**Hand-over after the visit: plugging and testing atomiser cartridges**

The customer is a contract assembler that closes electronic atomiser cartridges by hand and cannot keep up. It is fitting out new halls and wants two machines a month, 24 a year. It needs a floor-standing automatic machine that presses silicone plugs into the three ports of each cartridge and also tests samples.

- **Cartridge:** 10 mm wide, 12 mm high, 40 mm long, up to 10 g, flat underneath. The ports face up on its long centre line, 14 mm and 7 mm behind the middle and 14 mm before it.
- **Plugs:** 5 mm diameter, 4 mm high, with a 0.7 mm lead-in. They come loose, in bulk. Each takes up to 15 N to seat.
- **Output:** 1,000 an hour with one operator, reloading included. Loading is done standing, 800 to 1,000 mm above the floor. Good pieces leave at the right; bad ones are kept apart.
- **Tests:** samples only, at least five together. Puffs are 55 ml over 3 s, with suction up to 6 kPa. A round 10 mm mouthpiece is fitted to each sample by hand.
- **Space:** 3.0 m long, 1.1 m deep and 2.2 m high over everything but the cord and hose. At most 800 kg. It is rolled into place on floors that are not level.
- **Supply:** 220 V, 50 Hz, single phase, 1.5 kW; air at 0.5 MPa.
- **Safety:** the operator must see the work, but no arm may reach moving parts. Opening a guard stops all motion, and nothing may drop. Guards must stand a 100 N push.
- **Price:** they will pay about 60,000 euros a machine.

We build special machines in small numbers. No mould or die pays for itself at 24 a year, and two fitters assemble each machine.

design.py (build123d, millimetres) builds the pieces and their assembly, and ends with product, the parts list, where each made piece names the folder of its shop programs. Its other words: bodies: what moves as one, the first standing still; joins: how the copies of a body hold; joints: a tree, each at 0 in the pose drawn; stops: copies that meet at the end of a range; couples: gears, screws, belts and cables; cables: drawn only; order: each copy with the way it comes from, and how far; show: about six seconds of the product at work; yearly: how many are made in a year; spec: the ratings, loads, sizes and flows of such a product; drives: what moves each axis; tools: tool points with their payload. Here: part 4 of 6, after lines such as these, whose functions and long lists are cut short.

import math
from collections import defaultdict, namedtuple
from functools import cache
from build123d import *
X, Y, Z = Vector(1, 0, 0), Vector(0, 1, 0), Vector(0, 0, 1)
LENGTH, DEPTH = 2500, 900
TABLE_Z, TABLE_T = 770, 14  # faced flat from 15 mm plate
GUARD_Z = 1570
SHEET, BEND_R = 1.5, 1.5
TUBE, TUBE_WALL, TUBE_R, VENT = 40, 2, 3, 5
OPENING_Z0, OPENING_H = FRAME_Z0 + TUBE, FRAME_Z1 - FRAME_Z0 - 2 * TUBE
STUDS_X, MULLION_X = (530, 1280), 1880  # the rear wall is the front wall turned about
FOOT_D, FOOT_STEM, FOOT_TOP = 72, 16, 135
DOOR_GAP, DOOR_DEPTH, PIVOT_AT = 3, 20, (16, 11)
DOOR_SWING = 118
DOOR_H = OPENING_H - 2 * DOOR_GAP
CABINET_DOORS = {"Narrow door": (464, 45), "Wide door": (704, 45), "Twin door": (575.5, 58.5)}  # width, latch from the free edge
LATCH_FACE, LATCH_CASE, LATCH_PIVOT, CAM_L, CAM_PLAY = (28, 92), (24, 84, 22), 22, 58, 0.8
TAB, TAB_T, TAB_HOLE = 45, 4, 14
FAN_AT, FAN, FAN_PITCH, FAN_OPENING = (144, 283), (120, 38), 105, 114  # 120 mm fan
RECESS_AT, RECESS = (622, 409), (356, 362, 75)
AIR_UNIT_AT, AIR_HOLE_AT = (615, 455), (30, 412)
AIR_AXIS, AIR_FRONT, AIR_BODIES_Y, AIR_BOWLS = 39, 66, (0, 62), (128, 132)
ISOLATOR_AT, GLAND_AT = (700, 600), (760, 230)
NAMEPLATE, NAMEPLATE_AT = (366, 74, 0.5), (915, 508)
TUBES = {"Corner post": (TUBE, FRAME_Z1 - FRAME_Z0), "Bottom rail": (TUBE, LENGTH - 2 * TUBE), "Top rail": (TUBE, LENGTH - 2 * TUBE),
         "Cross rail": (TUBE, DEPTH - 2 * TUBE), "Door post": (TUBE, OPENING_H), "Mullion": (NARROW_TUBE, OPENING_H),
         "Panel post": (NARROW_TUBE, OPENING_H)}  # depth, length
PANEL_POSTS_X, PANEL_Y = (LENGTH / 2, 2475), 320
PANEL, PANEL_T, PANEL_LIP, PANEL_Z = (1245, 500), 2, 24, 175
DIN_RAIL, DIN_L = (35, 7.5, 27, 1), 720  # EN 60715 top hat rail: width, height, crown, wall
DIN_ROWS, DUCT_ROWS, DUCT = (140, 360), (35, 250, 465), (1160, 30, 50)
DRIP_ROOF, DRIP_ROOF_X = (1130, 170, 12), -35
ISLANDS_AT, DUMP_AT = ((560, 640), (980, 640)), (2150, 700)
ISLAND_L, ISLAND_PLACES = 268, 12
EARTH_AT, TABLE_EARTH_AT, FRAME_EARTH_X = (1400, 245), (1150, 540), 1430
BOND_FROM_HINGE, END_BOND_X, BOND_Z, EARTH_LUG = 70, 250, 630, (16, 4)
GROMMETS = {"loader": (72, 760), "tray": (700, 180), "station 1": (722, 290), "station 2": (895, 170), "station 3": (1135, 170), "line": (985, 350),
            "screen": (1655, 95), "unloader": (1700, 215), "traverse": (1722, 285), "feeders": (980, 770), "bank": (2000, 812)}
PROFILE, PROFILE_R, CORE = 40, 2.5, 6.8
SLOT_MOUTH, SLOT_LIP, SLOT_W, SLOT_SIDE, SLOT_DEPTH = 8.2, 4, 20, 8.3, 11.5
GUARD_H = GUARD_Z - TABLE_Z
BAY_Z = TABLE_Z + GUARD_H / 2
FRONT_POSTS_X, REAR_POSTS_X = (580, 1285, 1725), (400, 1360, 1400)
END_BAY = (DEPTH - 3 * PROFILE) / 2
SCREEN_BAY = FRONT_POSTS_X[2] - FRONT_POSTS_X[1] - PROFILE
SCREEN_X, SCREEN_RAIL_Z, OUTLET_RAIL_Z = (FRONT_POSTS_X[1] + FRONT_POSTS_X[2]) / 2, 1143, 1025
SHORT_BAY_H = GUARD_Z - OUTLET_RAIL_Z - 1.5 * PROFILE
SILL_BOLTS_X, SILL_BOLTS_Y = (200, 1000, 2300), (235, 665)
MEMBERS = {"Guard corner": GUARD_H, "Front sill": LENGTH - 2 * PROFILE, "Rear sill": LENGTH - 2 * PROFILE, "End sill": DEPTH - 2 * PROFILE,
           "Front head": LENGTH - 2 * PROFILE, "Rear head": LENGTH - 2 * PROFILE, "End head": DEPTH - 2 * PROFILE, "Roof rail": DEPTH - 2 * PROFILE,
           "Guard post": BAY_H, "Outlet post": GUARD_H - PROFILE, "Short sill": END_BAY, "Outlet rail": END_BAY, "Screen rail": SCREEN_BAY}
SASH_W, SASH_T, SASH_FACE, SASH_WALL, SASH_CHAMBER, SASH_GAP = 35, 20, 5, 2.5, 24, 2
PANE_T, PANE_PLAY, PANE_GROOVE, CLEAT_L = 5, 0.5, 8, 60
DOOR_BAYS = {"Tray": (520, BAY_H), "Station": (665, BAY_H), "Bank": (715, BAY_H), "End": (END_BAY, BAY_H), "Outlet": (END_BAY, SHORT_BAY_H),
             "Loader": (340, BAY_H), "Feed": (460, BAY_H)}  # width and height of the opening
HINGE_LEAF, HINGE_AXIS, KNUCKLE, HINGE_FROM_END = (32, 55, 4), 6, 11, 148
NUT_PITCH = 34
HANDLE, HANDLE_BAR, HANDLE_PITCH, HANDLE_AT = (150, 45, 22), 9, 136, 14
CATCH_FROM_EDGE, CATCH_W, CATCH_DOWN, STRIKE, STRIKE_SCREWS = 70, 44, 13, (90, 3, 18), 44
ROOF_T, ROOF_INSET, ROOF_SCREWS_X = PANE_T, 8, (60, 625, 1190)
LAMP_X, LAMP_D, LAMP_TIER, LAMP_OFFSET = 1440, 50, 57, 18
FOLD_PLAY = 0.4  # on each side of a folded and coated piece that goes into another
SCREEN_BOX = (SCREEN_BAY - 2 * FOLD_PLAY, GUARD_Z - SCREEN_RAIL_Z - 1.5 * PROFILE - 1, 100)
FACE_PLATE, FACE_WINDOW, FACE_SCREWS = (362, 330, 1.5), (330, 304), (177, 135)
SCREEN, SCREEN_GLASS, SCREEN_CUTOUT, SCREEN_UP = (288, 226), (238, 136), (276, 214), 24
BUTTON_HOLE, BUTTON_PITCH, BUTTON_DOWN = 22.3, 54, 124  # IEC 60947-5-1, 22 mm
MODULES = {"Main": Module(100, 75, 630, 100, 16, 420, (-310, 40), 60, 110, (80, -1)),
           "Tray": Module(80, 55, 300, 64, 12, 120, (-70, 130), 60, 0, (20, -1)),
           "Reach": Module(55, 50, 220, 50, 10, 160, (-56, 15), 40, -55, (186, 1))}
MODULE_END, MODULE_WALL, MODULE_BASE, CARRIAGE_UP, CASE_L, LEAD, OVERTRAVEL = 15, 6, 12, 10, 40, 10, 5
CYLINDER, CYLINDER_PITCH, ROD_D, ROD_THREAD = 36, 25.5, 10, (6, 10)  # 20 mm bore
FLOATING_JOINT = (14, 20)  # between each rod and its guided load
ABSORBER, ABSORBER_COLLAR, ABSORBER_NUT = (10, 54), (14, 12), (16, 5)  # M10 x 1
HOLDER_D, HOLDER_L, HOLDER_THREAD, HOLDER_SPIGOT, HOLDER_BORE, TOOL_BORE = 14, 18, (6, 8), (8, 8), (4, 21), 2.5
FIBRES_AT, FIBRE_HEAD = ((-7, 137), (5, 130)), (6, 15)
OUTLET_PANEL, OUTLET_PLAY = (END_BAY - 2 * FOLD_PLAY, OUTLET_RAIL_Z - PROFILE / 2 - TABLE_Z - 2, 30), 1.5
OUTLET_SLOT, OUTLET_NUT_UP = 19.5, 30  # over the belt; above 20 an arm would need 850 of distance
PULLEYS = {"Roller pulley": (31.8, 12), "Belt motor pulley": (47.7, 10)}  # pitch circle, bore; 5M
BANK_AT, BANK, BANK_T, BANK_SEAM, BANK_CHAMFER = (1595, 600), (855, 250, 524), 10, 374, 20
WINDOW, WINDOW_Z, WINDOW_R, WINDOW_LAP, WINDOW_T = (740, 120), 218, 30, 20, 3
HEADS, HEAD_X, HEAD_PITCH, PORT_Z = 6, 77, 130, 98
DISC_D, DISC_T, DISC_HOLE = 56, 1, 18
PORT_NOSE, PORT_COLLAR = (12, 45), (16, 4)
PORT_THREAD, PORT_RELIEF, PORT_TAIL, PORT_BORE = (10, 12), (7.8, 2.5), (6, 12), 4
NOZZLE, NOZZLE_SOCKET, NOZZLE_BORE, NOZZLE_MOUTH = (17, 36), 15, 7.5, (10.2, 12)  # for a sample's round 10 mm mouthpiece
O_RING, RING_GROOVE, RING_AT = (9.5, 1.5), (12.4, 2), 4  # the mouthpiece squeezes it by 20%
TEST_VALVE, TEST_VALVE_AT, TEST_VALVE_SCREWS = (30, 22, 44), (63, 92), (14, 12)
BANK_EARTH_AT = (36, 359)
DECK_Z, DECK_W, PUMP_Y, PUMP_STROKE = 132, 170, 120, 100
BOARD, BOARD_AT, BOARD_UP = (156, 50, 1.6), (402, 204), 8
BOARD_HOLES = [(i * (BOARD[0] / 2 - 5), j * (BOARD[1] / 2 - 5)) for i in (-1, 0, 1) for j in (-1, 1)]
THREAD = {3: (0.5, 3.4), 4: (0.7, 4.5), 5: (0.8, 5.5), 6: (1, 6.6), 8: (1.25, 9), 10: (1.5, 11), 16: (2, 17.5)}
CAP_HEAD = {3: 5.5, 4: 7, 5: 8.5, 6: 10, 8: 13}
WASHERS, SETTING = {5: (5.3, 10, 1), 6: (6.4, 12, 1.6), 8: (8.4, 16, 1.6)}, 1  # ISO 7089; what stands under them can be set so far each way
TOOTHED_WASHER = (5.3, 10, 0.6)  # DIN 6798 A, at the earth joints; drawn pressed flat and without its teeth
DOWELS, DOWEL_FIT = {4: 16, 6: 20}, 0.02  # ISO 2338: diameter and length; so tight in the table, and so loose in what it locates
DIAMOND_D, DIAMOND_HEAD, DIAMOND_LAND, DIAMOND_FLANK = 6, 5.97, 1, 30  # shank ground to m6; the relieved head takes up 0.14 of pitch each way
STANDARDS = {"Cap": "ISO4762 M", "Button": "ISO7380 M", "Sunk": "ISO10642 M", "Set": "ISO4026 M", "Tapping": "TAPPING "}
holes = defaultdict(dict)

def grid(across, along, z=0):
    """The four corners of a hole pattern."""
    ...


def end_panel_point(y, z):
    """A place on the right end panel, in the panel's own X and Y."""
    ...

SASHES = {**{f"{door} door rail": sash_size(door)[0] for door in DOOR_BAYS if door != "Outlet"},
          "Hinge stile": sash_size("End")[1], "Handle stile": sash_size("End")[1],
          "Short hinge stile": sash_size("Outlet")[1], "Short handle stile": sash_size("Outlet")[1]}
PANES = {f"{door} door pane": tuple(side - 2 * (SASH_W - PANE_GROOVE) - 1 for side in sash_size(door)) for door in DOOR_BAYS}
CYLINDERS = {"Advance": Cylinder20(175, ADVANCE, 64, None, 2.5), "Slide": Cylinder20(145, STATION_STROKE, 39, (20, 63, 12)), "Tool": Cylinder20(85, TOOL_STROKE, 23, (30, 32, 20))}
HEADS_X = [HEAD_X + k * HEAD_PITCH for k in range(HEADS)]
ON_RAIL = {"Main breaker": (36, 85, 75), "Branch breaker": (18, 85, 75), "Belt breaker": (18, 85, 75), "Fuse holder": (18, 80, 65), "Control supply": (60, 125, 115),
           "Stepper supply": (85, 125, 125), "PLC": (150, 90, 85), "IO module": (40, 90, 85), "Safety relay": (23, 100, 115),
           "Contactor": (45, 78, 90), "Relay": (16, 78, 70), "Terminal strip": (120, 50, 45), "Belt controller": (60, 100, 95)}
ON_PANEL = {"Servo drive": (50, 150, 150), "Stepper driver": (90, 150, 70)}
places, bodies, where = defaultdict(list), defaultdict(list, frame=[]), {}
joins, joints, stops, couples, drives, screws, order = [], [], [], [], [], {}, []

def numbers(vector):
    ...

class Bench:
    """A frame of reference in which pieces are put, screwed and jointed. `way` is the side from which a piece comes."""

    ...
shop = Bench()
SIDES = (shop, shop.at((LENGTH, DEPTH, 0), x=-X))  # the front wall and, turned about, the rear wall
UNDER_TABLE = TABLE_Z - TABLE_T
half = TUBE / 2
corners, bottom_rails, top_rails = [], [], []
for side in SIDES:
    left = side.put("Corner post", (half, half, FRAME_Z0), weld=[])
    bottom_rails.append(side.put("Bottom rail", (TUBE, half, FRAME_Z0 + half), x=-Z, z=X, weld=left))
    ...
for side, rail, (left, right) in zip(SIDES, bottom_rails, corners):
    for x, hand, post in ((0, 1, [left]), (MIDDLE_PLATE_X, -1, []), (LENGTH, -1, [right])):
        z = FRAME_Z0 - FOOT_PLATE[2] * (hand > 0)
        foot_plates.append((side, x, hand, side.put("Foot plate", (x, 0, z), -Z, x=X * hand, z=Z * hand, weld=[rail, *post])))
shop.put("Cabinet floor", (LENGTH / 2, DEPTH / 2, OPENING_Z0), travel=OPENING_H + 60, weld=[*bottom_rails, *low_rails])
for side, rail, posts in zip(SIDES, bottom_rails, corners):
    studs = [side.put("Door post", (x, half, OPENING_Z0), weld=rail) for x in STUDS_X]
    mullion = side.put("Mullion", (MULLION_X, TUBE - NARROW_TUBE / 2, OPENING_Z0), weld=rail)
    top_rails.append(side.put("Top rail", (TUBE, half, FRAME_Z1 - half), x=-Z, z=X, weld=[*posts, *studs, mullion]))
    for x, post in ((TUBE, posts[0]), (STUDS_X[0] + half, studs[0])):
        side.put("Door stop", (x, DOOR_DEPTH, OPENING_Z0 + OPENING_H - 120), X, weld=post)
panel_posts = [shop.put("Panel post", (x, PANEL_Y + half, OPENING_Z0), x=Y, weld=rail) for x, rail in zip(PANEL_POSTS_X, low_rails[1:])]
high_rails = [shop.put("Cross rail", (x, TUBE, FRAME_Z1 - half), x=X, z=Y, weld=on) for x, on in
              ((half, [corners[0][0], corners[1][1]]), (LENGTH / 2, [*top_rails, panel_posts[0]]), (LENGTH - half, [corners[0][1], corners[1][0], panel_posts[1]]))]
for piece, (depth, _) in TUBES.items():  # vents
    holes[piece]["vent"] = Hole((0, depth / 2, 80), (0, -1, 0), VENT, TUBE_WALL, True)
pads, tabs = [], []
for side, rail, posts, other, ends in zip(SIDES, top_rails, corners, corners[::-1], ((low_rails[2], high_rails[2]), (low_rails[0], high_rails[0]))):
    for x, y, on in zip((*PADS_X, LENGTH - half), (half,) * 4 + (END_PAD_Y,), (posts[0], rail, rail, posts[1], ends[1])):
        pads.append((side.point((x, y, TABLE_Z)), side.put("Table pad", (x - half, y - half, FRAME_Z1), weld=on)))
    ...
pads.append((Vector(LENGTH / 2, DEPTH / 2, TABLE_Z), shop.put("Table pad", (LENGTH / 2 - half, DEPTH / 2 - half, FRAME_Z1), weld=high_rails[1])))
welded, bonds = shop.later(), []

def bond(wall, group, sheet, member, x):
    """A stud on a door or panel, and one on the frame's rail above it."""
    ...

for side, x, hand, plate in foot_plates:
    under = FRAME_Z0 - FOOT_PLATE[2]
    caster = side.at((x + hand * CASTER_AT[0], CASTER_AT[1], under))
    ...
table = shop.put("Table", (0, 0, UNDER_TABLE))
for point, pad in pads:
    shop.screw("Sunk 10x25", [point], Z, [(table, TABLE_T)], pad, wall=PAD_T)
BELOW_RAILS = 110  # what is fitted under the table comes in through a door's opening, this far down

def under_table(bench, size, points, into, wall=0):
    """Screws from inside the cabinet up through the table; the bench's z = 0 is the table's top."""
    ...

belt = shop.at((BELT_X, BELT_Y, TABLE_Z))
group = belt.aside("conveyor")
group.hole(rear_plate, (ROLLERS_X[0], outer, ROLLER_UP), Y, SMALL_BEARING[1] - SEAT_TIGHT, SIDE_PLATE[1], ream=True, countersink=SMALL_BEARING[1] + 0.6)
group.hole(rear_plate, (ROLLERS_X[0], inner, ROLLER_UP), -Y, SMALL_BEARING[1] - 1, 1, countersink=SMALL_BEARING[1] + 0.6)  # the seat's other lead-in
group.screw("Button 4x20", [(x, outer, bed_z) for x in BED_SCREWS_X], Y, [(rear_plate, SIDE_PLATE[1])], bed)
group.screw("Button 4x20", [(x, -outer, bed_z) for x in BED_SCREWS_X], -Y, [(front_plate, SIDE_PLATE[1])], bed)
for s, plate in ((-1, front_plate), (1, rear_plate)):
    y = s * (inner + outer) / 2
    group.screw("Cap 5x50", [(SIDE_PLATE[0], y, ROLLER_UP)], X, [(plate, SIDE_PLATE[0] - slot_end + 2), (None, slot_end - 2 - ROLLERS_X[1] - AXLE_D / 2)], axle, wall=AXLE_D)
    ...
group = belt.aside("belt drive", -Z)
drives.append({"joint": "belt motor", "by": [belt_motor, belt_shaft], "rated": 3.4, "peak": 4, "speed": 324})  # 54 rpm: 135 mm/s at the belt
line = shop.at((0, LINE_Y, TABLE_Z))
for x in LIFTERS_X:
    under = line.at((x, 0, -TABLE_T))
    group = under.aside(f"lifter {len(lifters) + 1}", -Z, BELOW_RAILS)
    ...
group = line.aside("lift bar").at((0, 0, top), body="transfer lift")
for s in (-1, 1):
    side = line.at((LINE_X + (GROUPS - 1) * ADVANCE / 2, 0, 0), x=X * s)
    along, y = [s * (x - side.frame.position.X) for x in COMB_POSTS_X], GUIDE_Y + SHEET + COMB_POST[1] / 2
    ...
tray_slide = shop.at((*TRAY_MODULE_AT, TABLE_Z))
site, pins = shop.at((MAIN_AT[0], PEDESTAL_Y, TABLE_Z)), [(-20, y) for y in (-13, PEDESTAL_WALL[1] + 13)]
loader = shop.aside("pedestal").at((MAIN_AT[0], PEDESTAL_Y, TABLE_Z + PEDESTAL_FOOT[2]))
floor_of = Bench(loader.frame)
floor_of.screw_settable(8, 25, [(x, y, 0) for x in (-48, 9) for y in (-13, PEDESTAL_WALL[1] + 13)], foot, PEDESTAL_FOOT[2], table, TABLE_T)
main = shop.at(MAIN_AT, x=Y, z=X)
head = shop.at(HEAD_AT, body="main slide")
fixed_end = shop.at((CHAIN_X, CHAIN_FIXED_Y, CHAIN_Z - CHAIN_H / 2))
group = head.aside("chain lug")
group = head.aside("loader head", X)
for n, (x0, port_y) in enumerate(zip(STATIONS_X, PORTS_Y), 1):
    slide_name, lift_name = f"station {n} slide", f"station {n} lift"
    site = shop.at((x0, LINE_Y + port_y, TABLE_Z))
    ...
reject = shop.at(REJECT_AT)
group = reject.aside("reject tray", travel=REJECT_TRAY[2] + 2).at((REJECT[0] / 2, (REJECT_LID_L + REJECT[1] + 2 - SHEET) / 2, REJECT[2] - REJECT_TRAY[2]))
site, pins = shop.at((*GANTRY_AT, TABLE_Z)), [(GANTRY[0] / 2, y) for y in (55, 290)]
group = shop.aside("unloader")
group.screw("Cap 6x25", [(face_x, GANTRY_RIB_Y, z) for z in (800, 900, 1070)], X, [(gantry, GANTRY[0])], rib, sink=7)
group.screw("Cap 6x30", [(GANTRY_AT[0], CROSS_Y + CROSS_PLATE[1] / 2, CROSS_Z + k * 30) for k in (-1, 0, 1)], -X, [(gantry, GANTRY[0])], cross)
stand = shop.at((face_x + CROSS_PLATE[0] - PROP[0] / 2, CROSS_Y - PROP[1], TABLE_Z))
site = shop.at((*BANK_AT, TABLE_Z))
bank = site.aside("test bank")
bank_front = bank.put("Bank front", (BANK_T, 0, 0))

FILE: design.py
behind = bank.at((BANK[0] / 2, BANK_T + WINDOW_T, WINDOW_Z), z=-Y)
glazing = behind.put("Window pane", (-WINDOW[0] / 2 - WINDOW_LAP, -WINDOW[1] / 2 - WINDOW_LAP, 0), -Z)
rim = WINDOW[1] / 2 + WINDOW_LAP - 6
behind.screw("Button 3x8", [(i * WINDOW[0] / 2, rim, 0) for i in (-1, 0, 1)], -Z, [(glazing, WINDOW_T)], bank_front)
behind.screw("Button 3x8", [(x + TEST_VALVE_AT[0] - BANK[0] / 2, -rim, 0) for x in HEADS_X], -Z, [(glazing, WINDOW_T)], bank_front, wall=BANK_T)
bank.screw("Button 5x10", [(BANK_EARTH_AT[0], 0, BANK_EARTH_AT[1])], -Y, [], bank_front, wall=BANK_T)
for x in HEADS_X:
    axis = bank.at((x, 0, PORT_Z), x=Z, z=Y)
    axis.tap(bank_front, (0, 0, 0), -Z, PORT_THREAD[0], 0, BANK_T)
    axis.put("Head disc", (0, 0, -DISC_T), -Z, glue=bank_front)
    mouth = axis.at((0, 0, NOZZLE_SOCKET - NOZZLE[1] - PORT_COLLAR[1] - PORT_NOSE[1]))
    mouth.put("Test nozzle", way=-Z, press=axis.put("Port stem", way=-Z))
    mouth.put("O ring", (0, 0, RING_AT), -Z, travel=10)
    seat, (pitch, up) = bank.at((x + TEST_VALVE_AT[0], BANK_T, TEST_VALVE_AT[1])), TEST_VALVE_SCREWS
    seat.screw("Cap 3x30", [(s * pitch / 2, TEST_VALVE[1], up) for s in (-1, 1)], Y, [(seat.put("Test valve", way=Y), TEST_VALVE[1])], bank_front, wall=BANK_T)
group = bank.aside("pump deck")
pump_deck = group.put("Pump deck", (BANK_T, PUMP_Y - 60, DECK_Z))
for n, x in enumerate(HEADS_X, 1):
    stand = group.at((x, PUMP_Y, DECK_Z + BANK_T))
    stand.hole(pump_deck, (0, 0, 0), Z, 12, BANK_T)
    frame, piston, _ = stand.unit("Pump frame", ("Pump piston", f"pump {n}"), ("Pump barrel", None, (0, 0, 30)))
    stand.screw("Cap 5x16", [(0, s * 38, 8) for s in (-1, 1)], Z, [(frame, 8)], pump_deck, wall=BANK_T)
    stand.slide(f"pump {n}", (0, 0, 40), Z, (0, PUMP_STROKE), (piston, frame), (frame, piston), 80, 20, 120)
mount = group.at((*BOARD_AT, DECK_Z + BANK_T))
for point in BOARD_HOLES:
    mount.put("Board spacer", (*point, 0))
mount.put("Sensor board", (0, 0, BOARD_UP))
mount.screw("Cap 3x16", [(x, y, BOARD_UP + BOARD[2]) for x, y in BOARD_HOLES], Z, [(None, BOARD_UP + BOARD[2])], pump_deck, wall=BANK_T)
cheeks = []
for s, x in ((-1, 0), (1, BANK[0])):
    cheeks.append(bank.put("Bank cheek", (min(x, x - s * BANK_T), 0, 0), X * s))
    for into, points in ((bank_front, [(BANK_T / 2, z) for z in (30, 190, 344)]), (pump_deck, [(y, DECK_Z + BANK_T / 2) for y in (PUMP_Y - 20, PUMP_Y + 85)])):
        bank.screw("Button 5x20", [(x, y, z) for y, z in points], X * s, [(cheeks[-1], BANK_T)], into)
    under_table(site, "Cap 5x25", [(x - s * BANK_T / 2, y) for y in (45, 205)], cheeks[-1])
cover, back = bank.put("Bank cover"), bank.put("Bank back", (0, BANK[1], 2), Y)
for x, cheek in zip((BANK_T / 2, BANK[0] - BANK_T / 2), cheeks):
    bank.screw("Button 4x10", [(x, y, BANK[2]) for y in (60, 210)], Z, [(cover, SHEET)], cheek)
    bank.screw("Button 4x10", [(x, BANK[1] + SHEET, z) for z in (60, 460)], Y, [(back, SHEET)], cheek)

# ---- Control panel, wired on the bench; X to the right, Y up, Z toward the front doors
board = shop.at((sum(PANEL_POSTS_X) / 2, PANEL_Y, PANEL_Z + PANEL[1] / 2), z=-Y)
group = board.aside("control panel", Z, 0)
board.steps[-1] = {"put": ["@control panel"], "path": [[0, -20, 0], [-LENGTH, 0, 0]]}
control_panel = group.put("Control panel")
group = group.at((0, -PANEL[1] / 2, PANEL_T))
for y in DUCT_ROWS:
    duct = group.put("Wiring duct", (0, y, 0))
    group.screw("Tapping 4.2x9.5", [(x, y, 2) for x in (-500, 0, 500)], Z, [(duct, 2)], control_panel, wall=PANEL_T)
ROWS = (["Belt controller", "Belt breaker", *["Relay"] * 6, *["Terminal strip"] * 4, "Safety relay"],
        ["Main breaker", *["Branch breaker"] * 3, "Control supply", "Stepper supply", *["Fuse holder"] * 3, "PLC", *["IO module"] * 3, "Safety relay", *["Contactor"] * 2])
din_x = 20 + DIN_L / 2 - PANEL[0] / 2 + 20
terminals = {}
for y, row in zip(DIN_ROWS, ROWS):
    din = group.put("DIN rail", (din_x, y, 0))
    group.screw("Tapping 4.2x9.5", [(din_x + k * 330, y, 1) for k in (-1, 0, 1)], Z, [(din, 1)], control_panel, wall=PANEL_T)
    x = din_x - DIN_L / 2 + 5
    for piece in row:
        width, height, depth = ON_RAIL[piece]
        device = group.put(piece, (x + width / 2, y, 0), X, travel=din_x + DIN_L / 2 - x + 5, clamp=din)
        terminals[device] = [group.point((x + width / 2, y + s * height * 0.39, depth * 0.7)) for s in (-1, 1)]
        x += width + 2
for piece, y, xs in (("Servo drive", DIN_ROWS[1], (230, 310, 390, 470)), ("Stepper driver", DIN_ROWS[0], (230, 340))):
    for x in xs:
        device = group.put(piece, (x, y, 0))
        group.screw("Tapping 4.2x9.5", [(x, y + s * 82, 3) for s in (-1, 1)], Z, [(device, 3)], control_panel, wall=PANEL_T)
        terminals[device] = [group.point((x - 6, y + dy, ON_PANEL[piece][2] + 10)) for dy in (-48, 0, 48)]
eaves = group.at((DRIP_ROOF_X, PANEL[1] + SHEET, -PANEL_T), z=-Y)
drip_roof = eaves.put("Drip roof", (0, DRIP_ROOF[1] / 2, 0), -Z)
eaves.screw("Tapping 4.2x9.5", [(k * 260, PANEL_LIP - 8, 0) for k in range(-2, 3)], -Z, [(drip_roof, SHEET)], control_panel, wall=PANEL_T)
stud = group.at((EARTH_AT[0] - sum(PANEL_POSTS_X) / 2, EARTH_AT[1] - PANEL_Z, 0))
stud.hole(control_panel, (0, 0, 0), Z, 5, PANEL_T)
stud.put("Clinch stud", (0, 0, -PANEL_T), -Z, press=control_panel)
stud.put("Toothed washer")
stud.put("Nut", (0, 0, TOOTHED_WASHER[2]))
for x, post in zip(PANEL_POSTS_X, panel_posts):
    board.screw("Tapping 4.2x9.5", [(x - sum(PANEL_POSTS_X) / 2, y, PANEL_T) for y in (-180, 60, 180)], Z, [(control_panel, PANEL_T)], post, wall=TUBE_WALL)

# ---- Valves under the table, and grommets in it
for piece, at, pitch, t, size in (*(("Valve island", at, ISLAND_L - 16, 24, "Cap 5x35") for at in ISLANDS_AT), ("Dump valve", DUMP_AT, 76, 6, "Cap 5x16")):
    hung = shop.at((*at, UNDER_TABLE))
    hung.screw(size, [(s * pitch / 2, 0, -t) for s in (-1, 1)], -Z, [(hung.put(piece, way=-Z, travel=BELOW_RAILS), t)], table, wall=TABLE_T)
    hung.steps[-1]["travel"] = BELOW_RAILS
shop.put("Toothed washer", (*TABLE_EARTH_AT, UNDER_TABLE), -Z, z=-Z, travel=BELOW_RAILS)
shop.screw("Cap 5x12", [(*TABLE_EARTH_AT, UNDER_TABLE - TOOTHED_WASHER[2])], -Z, [(None, TOOTHED_WASHER[2])], table, wall=TABLE_T)  # earth stud
shop.steps[-1]["travel"] = BELOW_RAILS
for x, y in GROMMETS.values():
    shop.hole(table, (x, y, TABLE_Z), Z, 36, TABLE_T)
    shop.put("Grommet", (x, y, TABLE_Z), press=table)

# ---- Guard walls. A rail carries a button screw in each end, whose head slides down the post's slot and is driven through a key hole.
half = PROFILE / 2
SILL_Z, HEAD_Z = TABLE_Z + half, GUARD_Z - half
CORE_FACE = PROFILE - SLOT_DEPTH


def rail(bench, piece, start, along, ends):
    """A level member between the two members `ends`."""
    member = bench.put(piece, start, x=Z, z=along)
    return member, lambda: [end_screw(bench, member, Vector(start) + along * s, way, other) for s, way, other in zip((0, MEMBERS[piece]), (-along, along), ends)]


def end_screw(bench, member, face, way, other):
    bench.screw("Button 8x20", [face + way * SLOT_LIP], way, [(None, SLOT_LIP)], member)
    later_holes.append((other, face + way * CORE_FACE, way))


def core_bolt(bench, member, face, way, into, wall=0):
    """A cap screw across a member, its head sunk to the floor of the slot."""
    bench.hole(member, face, way, CAP_HEAD[8] + 0.5, SLOT_SIDE - 2)
    bench.screw("Cap 8x40" if wall else "Cap 8x45", [Vector(face) - way * SLOT_DEPTH], way, [(member, CORE_FACE - SLOT_DEPTH), (None, SLOT_DEPTH)], into, wall)


later_holes = []
front_left, front_right, rear_left, rear_right = (shop.put("Guard corner", (x, y, TABLE_Z)) for y in (half, DEPTH - half) for x in (half, LENGTH - half))
WALLS = (("Front", (PROFILE, half), X, (front_left, front_right), [(x, half) for x in FRONT_POSTS_X], [(x, half) for x in SILL_BOLTS_X]),
         ("Rear", (PROFILE, DEPTH - half), X, (rear_left, rear_right), [(x, DEPTH - half) for x in REAR_POSTS_X], [(x, DEPTH - half) for x in SILL_BOLTS_X]),
         ("End", (half, PROFILE), Y, (front_left, rear_left), [(half, DEPTH / 2)], [(half, y) for y in SILL_BOLTS_Y]))
posts = {}
for name, start, along, ends, standing, bolts in WALLS:
    wall = shop.aside(f"{name.lower()} wall", travel=GUARD_H)
    sill, close = rail(wall, f"{name} sill", (*start, SILL_Z), along, ends)
    close()
    for xy in standing:
        posts[xy] = wall.put("Guard post", (*xy, TABLE_Z + PROFILE))
        core_bolt(wall, sill, (*xy, TABLE_Z), -Z, posts[xy])
    for xy in bolts:
        core_bolt(shop, sill, (*xy, TABLE_Z + PROFILE), Z, table, TABLE_T)
outlet_post = posts[LENGTH - half, DEPTH / 2] = shop.put("Outlet post", (LENGTH - half, DEPTH / 2, TABLE_Z))
sill, close = rail(shop.aside("short sill", travel=GUARD_H), "Short sill", (LENGTH - half, DEPTH / 2 + half, SILL_Z), Y, (outlet_post, rear_right))
close()
core_bolt(shop, sill, (LENGTH - half, SILL_BOLTS_Y[1], TABLE_Z + PROFILE), Z, table, TABLE_T)
outlet_bay = shop.at((LENGTH, PROFILE + END_BAY / 2, (TABLE_Z + OUTLET_RAIL_Z - half) / 2), x=-Y, z=-X)  # X toward the front, Y up, Z inward
outlet_nuts = [shop.put("Double slot nut", outlet_bay.point((s * END_BAY / 2, OUTLET_NUT_UP, half)), x=Z, z=Y * s, travel=GUARD_H) for s in (-1, 1)]
rail(shop.aside("outlet rail", travel=GUARD_H), "Outlet rail", (LENGTH - half, PROFILE, OUTLET_RAIL_Z), Y, (front_right, outlet_post))[1]()
outlet_panel = outlet_bay.put("Outlet panel", way=-Z, travel=220)  # over the conveyor's end
for s, nut in zip((-1, 1), outlet_nuts):
    outlet_bay.screw("Button 5x10", [(s * (OUTLET_PANEL[0] / 2 - SHEET), OUTLET_NUT_UP + j * NUT_PITCH / 2, half) for j in (-1, 1)], X * -s,
                     [(outlet_panel, SHEET), (None, 2 + FOLD_PLAY)], nut, wall=7)
    # They come down inside the guard, which has no roof yet
    outlet_bay.steps[-1] = {"put": outlet_bay.steps[-1]["put"], "path": [numbers(outlet_bay.way(X * -s * 12)), [-60, 0, 0], [0, 0, GUARD_H]]}
glazed = shop.aside("fixed pane", travel=GUARD_H).at((SCREEN_X, half, (SILL_Z + SCREEN_RAIL_Z) / 2), z=-Y)
glazed.put("Fixed pane")
glazed.step([glazed.copy("Pane gasket")], None, 0, in_place="wound")
screen_posts = [posts[x, half] for x in FRONT_POSTS_X[1:]]
rail(shop.aside("screen rail", travel=GUARD_H), "Screen rail", (SCREEN_X - SCREEN_BAY / 2, half, SCREEN_RAIL_Z), X, screen_posts)[1]()
post_nuts = shop.later()

# ---- Roof frame: its nuts slide in from the rails' ends before it is lowered
roof = shop.aside("roof frame")
front_head, close_front = rail(roof, "Front head", (PROFILE, half, HEAD_Z), X, (front_left, front_right))
roof_rail = roof.aside("roof rail", X, LENGTH / 2)
rear_head, close_rear = rail(roof, "Rear head", (PROFILE, DEPTH - half, HEAD_Z), X, (rear_left, rear_right))
roof.steps[-1].update({"from": [1, 0, 0], "travel": LENGTH // 2})
_, close = rail(roof_rail, "Roof rail", (LENGTH / 2, PROFILE, HEAD_Z), Y, (front_head, rear_head))
light = roof_rail.at((LENGTH / 2, DEPTH / 2, GUARD_Z - PROFILE))
light_nuts = [light.put("Slot nut", (0, end * 308, 0), Y * end, x=Y, z=-Z, travel=130) for end in (-1, 1)]
close()
work_light = light.put("Work light", way=-Z)
for end, nut in zip((-1, 1), light_nuts):
    light.screw("Button 5x12", [(0, end * 308, -3)], -Z, [(work_light, 3), (None, 2)], nut, wall=7)
head_nuts = {"long": roof.later()}
close_front()
close_rear()
end_heads = []
for x, ends in ((half, (front_left, rear_left)), (LENGTH - half, (front_right, rear_right))):
    group = shop.aside(f"end head {len(end_heads) + 1}")
    head, close = rail(group, "End head", (x, PROFILE, HEAD_Z), Y, ends)
    head_nuts[x] = group.later()
    close()
    end_heads.append(head)
for (x, y), post in posts.items():
    core_bolt(shop, front_head if y == half else end_heads[x > half] if y == DEPTH / 2 else rear_head, (x, y, GUARD_Z), Z, post)
for member, point, way in later_holes:
    shop.hole(member, point, way, CORE, CORE_FACE - SLOT_DEPTH)


def slide_nut(piece, point, normal, along):
    """A nut in the slot under a point of the guard: down a post, or along a head rail from its nearer end."""
    if along.Z:
        bench, way, travel = post_nuts, Z, GUARD_Z - point.Z
    else:
        span, s = (LENGTH, point.X) if along.X else (DEPTH, point.Y)
        bench = head_nuts["long" if along.X else half if point.X < LENGTH / 2 else LENGTH - half]
        way, travel = (X if along.X else Y) * (1 if s > span / 2 else -1), min(s, span - s)
    nut = bench.put(piece, point, way, x=along, z=normal, travel=travel + 30)
    bench.steps.sort(key=lambda step: -step["travel"])
    return nut


catches, console = shop.later(), shop.later()

# ---- Roof panes and tower lamp. Its folding foot is drawn upright and in one piece, with no joint
shop.put("Lead bush", (LAMP_X + LAMP_OFFSET, half, GUARD_Z), z=-Z, press=front_head)
for piece, x0 in (("Left roof", ROOF_INSET), ("Right roof", LENGTH / 2 + 0.5)):
    sheet = shop.put(piece, (x0, ROOF_INSET, GUARD_Z))
    for point in (Vector(x + LENGTH / 2 * (x0 > ROOF_INSET), y, GUARD_Z) for x in ROOF_SCREWS_X for y in (half, DEPTH - half)):
        shop.screw("Button 5x16", [point + Z * ROOF_T], Z, [(sheet, ROOF_T), (None, 2)], slide_nut("Slot nut", point, Z, X), wall=7)
lamp = shop.at((LAMP_X, half, GUARD_Z + ROOF_T), x=X)
stack = [("Lamp stem", 109), ("Lamp socket", 179), *((f"{colour} tier", 220 + k * LAMP_TIER) for k, colour in enumerate(("Amber", "Green", "Red"))), ("Lamp cap", 220 + 3 * LAMP_TIER)]
base, *_ = lamp.unit("Lamp base", *((piece, None, (LAMP_OFFSET, 0, z)) for piece, z in stack))
for x in (-20, 38):
    lamp.screw("Button 5x20", [(x, 0, 4)], Z, [(base, 4), (sheet, ROOF_T), (None, 2)], slide_nut("Slot nut", Vector(LAMP_X + x, half, GUARD_Z), Z, X), wall=7)
lamp.hole(sheet, (LAMP_OFFSET, 0, 0), Z, 8, ROOF_T)
lamp.hole(front_head, (LAMP_OFFSET, 0, -ROOF_T - SLOT_DEPTH), Z, CORE, CORE_FACE - SLOT_DEPTH)

# ---- Operator's panel; X to the right, Y up, Z toward the operator. The buttons and the selector move inside their units; no joints
panel = console.at((SCREEN_X, 0, SCREEN_RAIL_Z + half + 0.5 + SCREEN_BOX[1] / 2), z=-Y)
box = panel.put("Screen box", x=-X, z=-Z, travel=SCREEN_BOX[2] + 10)
for s in (-1, 1):
    nut = slide_nut("Double slot nut", panel.point((s * SCREEN_BAY / 2, 0, -half)), X * -s, Z)
    panel.screw("Button 5x10", [(s * (SCREEN_BOX[0] / 2 - SHEET), j * NUT_PITCH / 2, -half) for j in (-1, 1)], X * -s, [(box, SHEET), (None, 2 + FOLD_PLAY)], nut, wall=7)
SCREEN_INLET, SCREEN_OUTLET = Vector(1545, 70, SCREEN_RAIL_Z + half + 0.5), Vector(1400, SCREEN_BOX[2], 1494)
to_lamp = Vector(LAMP_X + LAMP_OFFSET, half, SCREEN_INLET.Z + SCREEN_BOX[1] - SHEET)
shop.hole(box, to_lamp, -Z, 8, SHEET)
console.put("Lead grommet", to_lamp, -Z, z=-Z, travel=10, press=box)
shop.hole(box, SCREEN_INLET, -Z, 26, SHEET)
console.put("Sheet grommet", SCREEN_INLET, -Z, z=-Z, travel=10, press=box)
lid = panel.put("Screen lid", (0, 0, -SCREEN_BOX[2]), -Z)
shop.hole(lid, SCREEN_OUTLET, Y, 26, SHEET)
console.put("Sheet grommet", SCREEN_OUTLET, Y, z=Y, travel=10, press=lid)
for s in (-1, 1):
    panel.screw("Tapping 4.2x9.5", [(s * SCREEN_BOX[0] / 2, j * 120, 12 - SCREEN_BOX[2]) for j in (-1, 1)], X * s, [(box, SHEET), (None, FOLD_PLAY)], lid, wall=SHEET)
face = panel.aside("face plate").at((0, 0, FACE_PLATE[2]))
plate = face.put("Face plate", (0, 0, -FACE_PLATE[2]))
screen, _ = face.at((0, SCREEN_UP, 0)).unit("Touch screen", "Screen glass")
for x, y, _ in grid(SCREEN_CUTOUT[0], 160):
    clamp = face.at((x, y + SCREEN_UP, 0), x=X * math.copysign(1, x))
    clamp.screw("Button 4x8", [(-7, 0, -35)], -Z, [(clamp.put("Screen clamp", way=-Z), 3)], screen)
for k, cap in enumerate(("Green button", "Red button", "Amber button", "Stop mushroom", "Selector knob")):
    button = face.at(((k - 2) * BUTTON_PITCH, -BUTTON_DOWN, 0))
    button.hole(plate, (0, 0, 0), Z, BUTTON_HOLE, FACE_PLATE[2])
    button.unit(("Button body", "Stop body", "Selector body")[max(k - 2, 0)], cap, travel=55)
    button.put("Button nut", (0, 0, -FACE_PLATE[2] - 6), -Z, travel=50)
panel.screw("Tapping 4.2x9.5", [(i * FACE_SCREWS[0], j * FACE_SCREWS[1], FACE_PLATE[2]) for i in (-1, 1) for j in (-1, 0, 1)], Z, [(plate, FACE_PLATE[2])], box, wall=SHEET)


# ---- Guard doors
def guard_door(name, kind, wall, start, hand, swing, z=BAY_Z):
    """A glazed door in a wall whose X runs along it and whose Y points inward; it is hinged at `start`, and shuts toward hand * X."""
    width, height = DOOR_BAYS[kind]
    frame = wall.at((start, 0, z), x=X * hand, z=Z * hand)
    door = frame.aside(name, -Y).at(body=name)
    short = "Short " if kind == "Outlet" else ""
    near, far, top = SASH_GAP, width - SASH_GAP, height / 2 - SASH_GAP
    hinge_stile = door.put(f"{short}hinge stile".capitalize(), (near, 0, 0))
    cleats = [door.put("Corner cleat", (near, 0, s * top), Z * s, *((X, Z), (-Z, X))[s > 0], CLEAT_L + 5, crimp=hinge_stile) for s in (-1, 1)]
    rails = [door.put(f"{'End' if short else kind} door rail", (width / 2, 0, s * top), X, Z * -s, X * s, CLEAT_L + 5, crimp=cleat) for s, cleat in zip((-1, 1), cleats)]
    door.put(f"{kind} door pane", (width / 2, (SASH_T + PANE_T) / 2, 0), X, z=-Y, travel=width)
    closing = door.aside(f"{name} stile", X, CLEAT_L + 5)
    handle_stile = closing.put(f"{short}handle stile".capitalize(), (far, 0, 0), x=-X, z=-Z)
    for s, member in zip((-1, 1), rails):
        closing.put("Corner cleat", (far, 0, s * top), Z * s, *((Z, -X), (-X, -Z))[s > 0], CLEAT_L + 5, crimp=[handle_stile, member])
    handle = door.put("Door handle", (far - HANDLE_AT, 0, 0), -Y)
    for s in (-1, 1):  # the heads pass the back wall and bear on the face
        door.hole(handle_stile, (far - HANDLE_AT, SASH_T, s * HANDLE_PITCH / 2), Y, CAP_HEAD[6] + 1, SASH_WALL)
    door.screw("Cap 6x12", [(far - HANDLE_AT, SASH_FACE, s * HANDLE_PITCH / 2) for s in (-1, 1)], Y, [(handle_stile, SASH_FACE)], handle)
    door.steps[-1]["travel"] = 30
    strike = door.at((width - CATCH_FROM_EDGE + (CATCH_W - STRIKE[0]) / 2, SASH_T, hand * (height / 2 - CATCH_DOWN)))  # thread-locked, as ISO 14119 asks
    strike.screw("Sunk 3x8", [(s * STRIKE_SCREWS / 2, STRIKE[1], 0) for s in (-1, 1)], Y, [(strike.put("Strike plate", way=Y), STRIKE[1])], rails[hand > 0], wall=SASH_WALL)
    for s in (-1, 1):
        hinge = frame.at((0, 0, s * (height / 2 - HINGE_FROM_END)))
        hinge_feet.append((hinge.point((-half, 0, 0)), hinge.way(-Y)))
        fixed, moving = hinge.unit("Post leaf", ("Door leaf", name), way=-Y)
        t, rows = HINGE_LEAF[2], (-NUT_PITCH / 2, NUT_PITCH / 2)
        hinge.screw("Sunk 5x12", [(-half, -t, r) for r in rows], -Y, [(fixed, t), (None, 2)], slide_nut("Double slot nut", hinge.point((-half, 0, 0)), hinge.way(-Y), Z), wall=7)
        hinge.screw("Sunk 5x10", [(half - 1, -t, r) for r in rows], -Y, [(moving, t)], hinge_stile, wall=SASH_FACE, body=name)
    catch = Bench(wall.frame, catches.steps).at((start + hand * (width - CATCH_FROM_EDGE), 0, GUARD_Z - PROFILE))
    bracket = catch.copy("Door catch")
    switch = catch.copy("Door switch", (0, 0, -2 * CATCH_DOWN * (hand > 0)), x=X * -hand, z=Z * -hand)
    catch.step([bracket, switch], Y, 30)
    catch.screw("Button 5x12", [(r, PROFILE + 3, half) for r in rows], Y, [(bracket, 3), (None, 2)],
                slide_nut("Double slot nut", catch.point((0, PROFILE, half)), catch.way(Y), wall.way(X)), wall=7)
    frame.joint(name, "hinge", (0, -HINGE_AXIS, 0), -Z, range=[0, swing])
    door_switches.append((catch.at((0, SASH_T + 10, -CATCH_DOWN), x=X * -hand, z=Z * -hand), wall.way(Y)))


door_switches, hinge_feet = [], []
rear, right_end, left_end = SIDES[1], shop.at((LENGTH, 0, 0), x=Y), shop.at((0, DEPTH, 0), x=-Y)
guard_door("tray door", "Tray", shop, PROFILE, 1, 184)
guard_door("station door", "Station", shop, FRONT_POSTS_X[0] + half, 1, 148)
guard_door("bank door", "Bank", shop, LENGTH - PROFILE, -1, 184)
guard_door("outlet door", "Outlet", right_end, DEPTH / 2 - half, -1, 148, GUARD_Z - PROFILE - SHORT_BAY_H / 2)
guard_door("right end door", "End", right_end, DEPTH - PROFILE, -1, 184)
guard_door("rear bank door 1", "Tray", rear, PROFILE, 1, 184)
guard_door("rear bank door 2", "Tray", rear, LENGTH - REAR_POSTS_X[2] - half, -1, 168)
guard_door("feed door 1", "Feed", rear, LENGTH - REAR_POSTS_X[1] + half, 1, 172)
guard_door("feed door 2", "Feed", rear, LENGTH - REAR_POSTS_X[0] - half, -1, 148)
guard_door("loader door", "Loader", rear, LENGTH - PROFILE, -1, 184)
guard_door("left end door 1", "End", left_end, PROFILE, 1, 184)
guard_door("left end door 2", "End", left_end, DEPTH - PROFILE, -1, 184)

# ---- Cover strips in the guard's outer slots, from end to end or from hinge to hinge
cover_lengths = set()
for piece, length in MEMBERS.items():
    for number, place in enumerate(places[piece], 1):
        member = Bench(place)
        for side in (X, Y, -X, -Y):
            face, outward = member.point(side * half + Z * length / 2), member.way(side)
            if abs(outward.Z) > 0.5 or 0.1 < face.X < LENGTH - 0.1 and 0.1 < face.Y < DEPTH - 0.1:
                continue
            feet = sorted(p.Z - place.position.Z for p, way in hinge_feet if member.way(Z) == Z and way == outward and math.dist((p.X, p.Y), (face.X, face.Y)) < 1)
            ends = [0, *(z + s * (HINGE_LEAF[1] + 1) / 2 for z in feet for s in (-1, 1)), length]
            for start, end in zip(ends[::2], ends[1::2]):
                cover_lengths.add(int(end - start))
                member.put(f"Slot cover {int(end - start)}", side * half + Z * start, side, side.cross(Z), travel=10, snap=f"{piece}-{number}")

# ---- Cabinet doors: each swings on two screws whose tips run in the rails
def hang_door(name, piece, side, rails, edge, hand):
    """Hinged at x = edge; the door reaches from there toward hand * X."""
    width, latch_at = CABINET_DOORS[piece]
    middle = OPENING_Z0 + OPENING_H / 2
    pivot = Vector(edge + hand * PIVOT_AT[0], PIVOT_AT[1], middle)
    side.put("Pivot washer", pivot - Z * OPENING_H / 2)
    group = side.aside(name, -Y, travel=60).at(body=name)
    door = group.put(piece, (edge + hand * width / 2, 0, middle), x=X * hand, z=Y)
    for s in (-1, 1):
        group.hole(door, pivot + Z * s * (DOOR_H / 2 - SHEET), Z * -s, 6.4, SHEET)
        group.put("Clinch nut", pivot + Z * s * (DOOR_H / 2 - SHEET), Z * -s, z=Z * -s, travel=5, press=door)
    bond(side, group, door, rails[1], edge + hand * BOND_FROM_HINGE)
    lock = group.at((edge + hand * (width - latch_at), 0, middle))
    case, lever, _ = lock.unit("Latch case", ("Latch lever", f"{name} latch"), "Latch button", way=-Y, travel=50)
    lock.screw("Button 4x8", [(0, LATCH_CASE[2] + 3, -20)], Y, [(lock.put("Latch strap", way=Y), 3)], case)
    for s, member in zip((-1, 1), rails):
        side.hole(member, pivot + Z * s * OPENING_H / 2, Z * -s, 5.2, TUBE_WALL)
        side.screw("Cap 5x12", [pivot + Z * s * (DOOR_H / 2 - SHEET - 2)], Z * -s, [], None, body=name)
        side.steps[-1] = {"put": side.steps[-1]["put"], "path": [[0, 0, -14 * s], [0, 0, -60 * s], numbers(side.way(Y * 60))]}
    lock = Bench(lock.frame, side.steps, f"{name} latch").at((0, TUBE + CAM_PLAY, LATCH_PIVOT))
    lock.screw("Button 4x8", [(0, 2.5, 0)], Y, [(lock.put("Latch cam", way=Y, x=X * hand, z=Z * hand), 2.5)], lever)
    side.joint(name, "hinge", pivot, Z * -hand, range=[0, DOOR_SWING], after={f"{name} latch": 90})
    lock.joint(f"{name} latch", "hinge", (0, -TUBE / 2, 0), Y * hand, on=name, holds_by=[case, lever])
    return door


for side, wall, rails in zip(SIDES, ("front", "rear"), zip(bottom_rails, top_rails)):
    reach = TUBE / 2 + DOOR_GAP
    hang_door(f"{wall} door 1", "Narrow door", side, rails, STUDS_X[0] - reach, -1)
    wide = hang_door(f"{wall} door 2", "Wide door", side, rails, STUDS_X[1] - reach, -1)
    hang_door(f"{wall} door 3", "Twin door", side, rails, STUDS_X[1] + reach, 1)
    hang_door(f"{wall} door 4", "Twin door", side, rails, LENGTH - TUBE - DOOR_GAP, -1)
    if side is shop:
        shop.put("Nameplate", (NAMEPLATE_AT[0] - NAMEPLATE[0] / 2, 0, NAMEPLATE_AT[1] - NAMEPLATE[1] / 2), -Y, z=-Y, body="front door 2", glue=wide)

# ---- End panels; X along the end, Y up, Z outward
right, left = (side.at((LENGTH - SHEET, DEPTH / 2, OPENING_Z0 + OPENING_H / 2), x=Y, z=X) for side in SIDES)
group = right.aside("right panel", travel=RECESS[2] + 10)
right_panel = group.put("Right panel")
recess = group.put("Air recess", (*end_panel_point(*RECESS_AT), -RECESS[2]), -Z, weld=right_panel)
fan = group.at((*end_panel_point(*FAN_AT), 0))
fan_frame, fan_rotor = fan.unit("Fan frame", ("Fan rotor", "fan"), way=-Z)
fan.screw("Button 4x10", grid(FAN_PITCH, FAN_PITCH, SHEET + 1.6), Z, [(fan.put("Fan guard", (0, 0, SHEET)), 1.6), (right_panel, SHEET)], fan_frame)
fan.screw("Button 4x10", grid(FAN_PITCH, FAN_PITCH, -FAN[1] - 1.6), -Z, [(fan.put("Fan guard", (0, 0, -FAN[1] - 1.6), -Z), 1.6)], fan_frame)
bond(right_end, group, right_panel, high_rails[2], END_BOND_X)
fan.joint("fan", "hinge", (0, 0, -17), Z)
drives.append({"joint": "fan", "by": [fan_frame, fan_rotor], "rated": 0.012, "peak": 0.02, "speed": 15000})
air = Bench(steps=group.steps).at((LENGTH - RECESS[2], *AIR_UNIT_AT))
air_unit, *_ = air.unit("Air unit", ("Regulator knob", None, (AIR_AXIS, 0, 28)), ("Oil dome", None, (AIR_AXIS, AIR_BODIES_Y[1], 28)),
                        *((piece, None, (AIR_FRONT, y, 0)) for piece in ("Air unit front", "Bowl release") for y in AIR_BODIES_Y), ("Air gauge", None, (AIR_FRONT, 0, 0)),
                        ("Bowl drain", None, (AIR_AXIS, 0, -AIR_BOWLS[0])), ("Inlet fitting", None, (AIR_AXIS, -27, 0)), way=X, travel=RECESS[2])
air.screw("Button 5x10", [(-SHEET, y, 0) for y in (-8, 70)], -X, [(recess, SHEET)], air_unit)
AIR_HOLE = Vector(LENGTH - AIR_HOLE_AT[0], RECESS_AT[0] + RECESS[0] / 2, AIR_HOLE_AT[1])
shop.hole(recess, AIR_HOLE, Y, 26, SHEET)
Bench(steps=group.steps).put("Sheet grommet", AIR_HOLE - Y * SHEET, -Y, z=-Y, travel=10, press=recess)
group = left.aside("left panel", travel=90)
left_panel = group.put("Left panel")
bond(left_end, group, left_panel, high_rails[0], END_BOND_X)
switch = group.at((DEPTH / 2 - ISOLATOR_AT[0], end_panel_point(*ISOLATOR_AT)[1], 0))
switch.hole(left_panel, (0, 0, SHEET), Z, 10, SHEET)
isolator = switch.put("Isolator", way=-Z)
switch.screw("Button 4x10", grid(48, 48, SHEET), Z, [(left_panel, SHEET)], isolator)
switch.screw("Cap 3x10", [(0, 0, 30)], Z, [(switch.put("Isolator knob"), 16)], isolator, sink=12)
gland = group.at((DEPTH / 2 - GLAND_AT[0], end_panel_point(*GLAND_AT)[1], SHEET))
gland.hole(left_panel, (0, 0, 0), Z, 20.5, SHEET)
gland.put("Mains gland")
gland.put("Gland nut", (0, 0, -SHEET - 6), -Z)
for end, sheet, held in zip((right, left), (right_panel, left_panel), tabs):
    for tab, point in held:
        end.screw("Button 4x6", [point], Z, [(sheet, SHEET)], tab, wall=TAB_T)


# ======================================================================================================================
# Bill of materials
# ======================================================================================================================

WHITE, SILVER, BLACK, STEEL = "#eef3f1 paint", "aluminium", "black plastic", "zinc steel"
pieces = {}


def made(material, finish, *names):
    pieces.update({name: {"folder": name.lower().replace(" ", "_"), "material": material, "finish": finish} for name in names})


def bought(unit, **parts):
    """A bought unit; each part is Piece_name=(finish, grams), with any male threads after them."""
    for key, (finish, grams, *males) in parts.items():
        name = key.replace("_", " ")
        threads = [{"male": male, "d": d, "pitch": pitch, "from": list(start), "to": list(end)} for male, d, pitch, start, end in males]
        threads += [{"male": False, "d": h.tap, "pitch": THREAD[h.tap][0], "from": list(h.at), "to": numbers(Vector(h.at) + Vector(h.along) * h.tap_depth)}
                    for h in holes[name].values() if h.tap]
        pieces[name] = {"bought": unit, "finish": finish, "grams": grams, **({"threads": threads} if threads else {})}


made("mild steel S235", WHITE, *TUBES, "Table pad", "Middle pad", "Foot plate", "Door stop", "Corner tab")
made("mild steel S235", "#6d7a78 paint", "Table")
made("steel DC01", WHITE, "Outlet panel", "Cabinet floor", *CABINET_DOORS, "Right panel", "Left panel", "Air recess", "Screen box", "Screen lid")
made("stainless steel 304", "#aab0a8 steel", "Face plate")
made("aluminium 5052-H32", "#3550b0 paint", "Nameplate")
made("aluminium 6063-T6", SILVER, *MEMBERS, *SASHES)
made("PC", "clear", *PANES, "Fixed pane", "Window pane", "Lane cover", "Left roof", "Right roof")

pieces.update({name: {"bought": f"{STANDARDS[kind]}{d}x{length}"} for name, (kind, d, length) in screws.items()})
pieces.update({"Lock nut": {"bought": "ISO4035 M16"}, "Clinch nut": {"bought": "CLINCH M5"}, "Clinch stud": {"bought": "STUD M5x12"},
               "Nut": {"bought": "ISO4032 M5"}, **{f"Washer M{d}": {"bought": f"ISO7089 M{d}"} for d in WASHERS},
               "Absorber nut": {"bought": "ISO4035 M10x1"}, **{f"Dowel {d}": {"bought": f"ISO2338 {d}x{length}"} for d, length in DOWELS.items()},
               "O ring": {"bought": f"ORING {O_RING[0]}x{O_RING[1]}"}})
bought(f"shouldered diamond locating pin {DIAMOND_D} x {DOWELS[DIAMOND_D]}, head {DIAMOND_HEAD}, hardened and ground", Diamond_pin=("steel", 3.7))
bought("earth weld stud M5 x 12 with ring terminal and lock nut", Earth_stud=("steel", 5))
pieces["Earth stud"]["material"] = "mild steel S235"
bought("toothed lock washer M5, DIN 6798 A", Toothed_washer=("zinc steel", 0.3))
bought("levelling foot M16 x 85, base 72", Levelling_foot=("chrome", 420, (True, FOOT_STEM, 2, (0, 0, FOOT_TOP), (0, 0, 68))), Foot_pad=("#a8641c rubber", 35))
bought("low swivel caster 65 x 40, 250 kg", Caster_fork=("blackened steel", 520), Caster_wheel=(BLACK, 160))
bought("nylon spacer 5.3 x 10 x 3", Pivot_washer=("white plastic", 0.2))
bought("flush push-button latch MS603 with detent and key lock", Latch_case=("chrome", 95), Latch_lever=("chrome", 35), Latch_button=("#a01020 plastic", 2))
bought("latch clamp strap", Latch_strap=(STEEL, 25))
bought("latch cam 58 mm", Latch_cam=(STEEL, 22))
bought("axial fan motor 120 x 38, 24 V 7 W", Fan_frame=(BLACK, 230), Fan_rotor=(BLACK, 90))
bought("wire fan guard 120", Fan_guard=("chrome", 45))
bought("filter regulator and lubricator G1/4 with gauge", Air_unit=("#b9b8ae paint", 590), Regulator_knob=(BLACK, 50), Air_unit_front=("#2a3fc8 plastic", 6),
       Air_gauge=(BLACK, 8), Bowl_release=(BLACK, 2), Bowl_drain=(BLACK, 5), Oil_dome=(BLACK, 5), Inlet_fitting=("#2c8cd0 plastic", 12))
bought("panel isolator 2 pole 230 V 20 A", Isolator=("grey plastic", 160))
bought("isolator handle", Isolator_knob=("red plastic", 25))
bought("cable gland M20", Mains_gland=(BLACK, 12, (True, 20, 1.5, (0, 0, 0), (0, 0, -12))))
bought("gland lock nut M20", Gland_nut=(BLACK, 3, (False, 20, 1.5, (0, 0, 0), (0, 0, 6))))
bought("slot nut 8, 2 x M5", Double_slot_nut=(STEEL, 32))
bought("slot nut 8, M5", Slot_nut=(STEEL, 12))
for length in sorted(cover_lengths):
    bought(f"PVC cover strip for slot 8, {length} long", **{f"Slot_cover_{length}": ("#e6ecf4 plastic", round(0.03 * length))})
    pieces[f"Slot cover {length}"].update(material="PVC", flexible=True)
bought("die-cast corner cleat 21.5 x 12.5", Corner_cleat=(SILVER, 40))
bought("butt hinge 64 x 55 for 40 profile", Post_leaf=("#d8dcda paint", 55), Door_leaf=("#d8dcda paint", 45))
bought("aluminium bow handle 136", Door_handle=(SILVER, 120))
bought("magnetic door catch 40 N with coded safety switch 24 V", Door_catch=("stainless steel", 110), Door_switch=("#3c78dc plastic", 25))
bought("screw-on steel strike plate with coded actuator", Strike_plate=(STEEL, 36))
bought("EPDM glazing channel for slot 8 and a 5 mm pane", Pane_gasket=("grey rubber", 95))
bought("tower lamp 24 V 3 W, three tiers, folding foot", Lamp_base=(BLACK, 110), Lamp_stem=(SILVER, 25), Lamp_socket=(BLACK, 50),
       Amber_tier=("#f07818 plastic", 45), Green_tier=("#30d040 plastic", 45), Red_tier=("#b81030 plastic", 45), Lamp_cap=(BLACK, 12))
bought("touch screen 10.1 inch, 24 V 15 W", Touch_screen=(BLACK, 900), Screen_glass=("#4aa3bd plastic", 90))
bought("touch screen panel clamp", Screen_clamp=(STEEL, 20))
BUTTON_THREAD = (True, 22, 1, (0, 0, 0), (0, 0, -14))
bought("push button 22 mm, 24 V", Button_body=("chrome", 45, BUTTON_THREAD), Green_button=("#20b040 plastic", 2), Red_button=("#981018 plastic", 2), Amber_button=("#f09018 plastic", 2))
bought("emergency stop button 22 mm, two break contacts", Stop_body=("#f0a020 plastic", 55, BUTTON_THREAD), Stop_mushroom=("#e02038 plastic", 12))
bought("selector switch 22 mm, 24 V", Selector_body=("chrome", 45, BUTTON_THREAD), Selector_knob=(BLACK, 5))
bought("ring nut M22 x 1", Button_nut=(BLACK, 3, (False, 22, 1, (0, 0, 0), (0, 0, 6))))
bought("LED work light 24 V 10 W", Work_light=("white plastic", 260))

ANODISED = "#c4c8cc aluminium"
made("aluminium 6061-T6", ANODISED, "Pedestal foot", "Pedestal wall", "Pedestal rib", "Head plate", "Chain lug", "Finger bar", "Comb post", "Lift bar", "Beam riser",
     "Nose bracket", "Station foot", "Station column", "Station beam", "Slide plate", "Station upright", "Cylinder shelf", "Tool plate", "Tool bar", "Fibre block",
     "Sensor plate", "Twin sensor plate", "Motor guard", "Gantry plate", "Cross plate", "Saddle", "Reach shelf", "Pick arm", "Reject post", "Reject rail", "Side plate", "Belt bed",
     "Motor hanger", "Idler roller", "Pump deck", "Tie bar", "Stop block", "Gantry rib", "Gantry prop")
made("aluminium 6061-T6", "#e4e6ee paint", "Bank cheek", "Bank front")
made("steel DC01", "#e4e6ee paint", "Bank cover", "Bank back")
made("galvanised steel DX51D", STEEL, "Control panel", "Drip roof")
made("stainless steel 304", "stainless steel", "Fixed comb", "End guide", "Fence", "Rear fence", "Reject pan", "Reject lid", "Reject tray", "Pulley cover", "Drive cover")
made("stainless steel 303", "stainless steel", "Finger stem", "Drive roller", "Idler axle", "Port stem")
made("mild steel S235", "nickel", "Centre beam")
made("brass C360", "brass", "Tool holder")
made("acetal (POM)", "#e6c08c plastic", "Tray", "Tray carrier")
made("acetal (POM)", "white plastic", "Nest", "Tool tip", "Test nozzle", "Reject grip")
made("FR4", "green", "Sensor board")
made("phenolic laminate", "#7a2c18 plastic", "Feed track", "Reject knob")
made("acrylic", "#e8e020 plastic", "Head disc")
pieces["Tool holder"]["threads"] = [{"male": True, "d": HOLDER_THREAD[0], "pitch": 1, "from": [0, 0, HOLDER_THREAD[1]], "to": [0, 0, 2]}]
pieces["Port stem"]["threads"] = [{"male": True, "d": PORT_THREAD[0], "pitch": 1.5, "from": [0, 0, PORT_THREAD[1]], "to": [0, 0, PORT_RELIEF[1]]}]
for name in ("Tool bar", "Bank front"):
    pieces[name]["threads"] = [{"male": False, "d": h.tap, "pitch": THREAD[h.tap][0], "from": list(h.at), "to": numbers(Vector(h.at) + Vector(h.along) * h.tap_depth)}
                               for h in holes[name].values() if h.tap]

pieces.update({f"Bearing 6801 {ring} ring": {"bought": "BEARING 6801"} for ring in ("outer", "inner")})
bought("flanged ball bearing F6801-2RS, 12 x 21 x 5", Bearing_F6801_outer_ring=("steel", 5), Bearing_F6801_inner_ring=("steel", 2))
bought("locating pin 8 with M5 x 12 thread", Locating_pin=("steel", 5, (True, 5, 0.8, (0, 0, 0), (0, 0, -12))))
for kind, grams, watts, torque in (("Main", 5200, 400, 1.27), ("Tray", 2000, 200, 0.64), ("Reach", 1000, 100, 0.32)):
    m = MODULES[kind]
    shares = {"body": (SILVER, 44), "carriage": (SILVER, 14), "screw": ("steel", 17), "case": (SILVER, 8), "cover": ("#dcdcec aluminium", 4), "end": (BLACK, 3), "end_plate": (BLACK, 1),
              "bearing": ("steel", 1), "sensor": (BLACK, 0.4), **({"pulley": (SILVER, 1), "motor_pulley": (SILVER, 1), "belt": ("black rubber", 0.4), "lid": (SILVER, 1)} if m.fold else {})}
    bought(f"ball screw module {m.w} wide, screw {m.screw} x {LEAD}, stroke {m.range[1] - m.range[0]}{', belt drive with clamp pulleys' * bool(m.fold)}",
           **{f"{kind}_module_{part}": (finish, round(grams * share / 100)) for part, (finish, share) in shares.items()})
    bought(f"AC servo motor {watts} W 220 V, 3000 rpm, {torque} N m, 17 bit encoder", **{f"{kind}_servo": (BLACK, 300 + 2 * watts), f"{kind}_servo_rotor": ("steel", 60 + watts // 2)})
bought("clamp coupling 30 x 30, bores 10 and 14", Coupling=(SILVER, 45))
bought("gear motor 25 W 220 V, gearbox 25:1", Belt_motor=("grey paint", 1900), Belt_motor_shaft=("steel", 200))
for name, (d, bore) in PULLEYS.items():
    bought(f"timing pulley 5M, {round(d * math.pi / 5)} teeth, bore {bore}", **{name: (SILVER, round(d * d / 28))})
bought("timing belt 325-5M-10", Drive_belt=("black rubber", 12))
bought("endless PVC conveyor belt 58 x 2153", Conveyor_belt=("#2c8c3c rubber", 220))
bought("miniature profile rail MGN15 with block", Beam_rail=("steel", 195), Slide_rail=("steel", 160), Tool_rail=("steel", 90), Rail_block=("steel", 60),
       Long_rail_block=("steel", 90))
for kind, c in CYLINDERS.items():
    shoulder = c.out - FLOATING_JOINT[1]
    bought(f"air cylinder 20 x {c.stroke + 2 * c.spare:g}, {'adjustable stroke, ' * bool(c.nut)}two reed switches", **{
        f"{kind}_cylinder": ("#dcdee6 aluminium", 2 * c.length),
        f"{kind}_piston": ("chrome", 260 if c.nut else 130, (True, ROD_THREAD[0], 1, (0, 0, shoulder + ROD_THREAD[1]), (0, 0, shoulder)))})
bought("floating joint M6", Floating_joint=("blackened steel", 25, (True, ROD_THREAD[0], 1, (0, 0, FLOATING_JOINT[1] + ROD_THREAD[1]), (0, 0, FLOATING_JOINT[1])),
                                            (False, ROD_THREAD[0], 1, (0, 0, 0), (0, 0, ROD_THREAD[1] + 2))))
bought("adjustable shock absorber M10 x 1, stroke 7, 3 J, with stop collar",
       Shock_absorber=("nickel", 30, (True, ABSORBER[0], 1, (0, 0, -ABSORBER[1]), (0, 0, -ABSORBER_COLLAR[1]))))
bought("flow control valve M5 for 4 mm tube", Flow_valve=("brass", 9, (True, 5, 0.8, (0, 0, 0), (0, 0, -4))))
bought("guided air cylinder 25 x 20, two reed switches", Beam_lifter=(SILVER, 620), Beam_lifter_rods=("chrome", 330))
bought("guided three-position air cylinder 20 x 30 and 100, long rods, three reed switches", Pick_lift=(SILVER, 760), Pick_lift_rods=("chrome", 560))
bought("air slide table, twin 16 mm cylinder x 50, shock absorber, two reed switches", Loader_lift=(SILVER, 1250), Loader_lift_table=("#dcdee6 aluminium", 560))
bought("air gripper with 6 mm cylinder, closed by a spring and opened by air, stroke 4", Gripper=(BLACK, 22), Gripper_jaw=("blackened steel", 6))
bought("bellows vacuum cup 4 mm on a holder M5 with side barb", Vacuum_cup=(BLACK, 8, (True, 5, 0.8, (0, 0, 6), (0, 0, 0))))
bought("swivel hose elbow M6 for 3 mm tube", Hose_elbow=("nickel", 4, (True, HOLDER_THREAD[0], 1, (0, 0, 0), (0, 0, -3.5))))
bought("reflective fibre head M6 with lens, range 150 mm", Fibre_head=("nickel", 5, (True, FIBRE_HEAD[0], 1, (0, 0, 0), (0, 0, -FIBRE_HEAD[1]))))
bought("linear vibratory feeder 24 V 10 W with its controller, for a track of 1 kg", Linear_feeder=("grey paint", 2600))
bought("vibratory bowl drive 140, 24 V 20 W, with its controller", Bowl_drive=("grey paint", 6500))
bought("lined feeder bowl 190 for 3000 plugs, tooled for six lanes", Feeder_bowl=("#4c9c38 paint", 1500))
bought("aluminium spacer 4.3 x 8 x 28.5", Cover_spacer=(SILVER, 3))
bought("end bracket for cable chain 18 x 30", Chain_end=(BLACK, 9))
bought("fibre sensor amplifier 24 V", Amplifier=("#f0900c plastic", 60))
bought("three-channel fibre sensor amplifier 24 V", Plug_amplifier=("#f0900c plastic", 65))
bought("3/2 solenoid valve 24 V 2 W, 3 mm bore, with relief valves for +6 and -6 kPa", Test_valve=(BLACK, 110))
bought("piston pump 160 ml with stepper linear actuator 48 V 2 A", Pump_frame=("#5c686c paint", 1500), Pump_piston=("blackened steel", 240), Pump_barrel=("clear", 190))
bought("nylon spacer 3.2 x 7 x 8", Board_spacer=("white plastic", 0.3))
bought("DIN rail 35 x 7.5", DIN_rail=(STEEL, 230))
bought("slotted wiring duct 30 x 50", Wiring_duct=("grey plastic", 330))
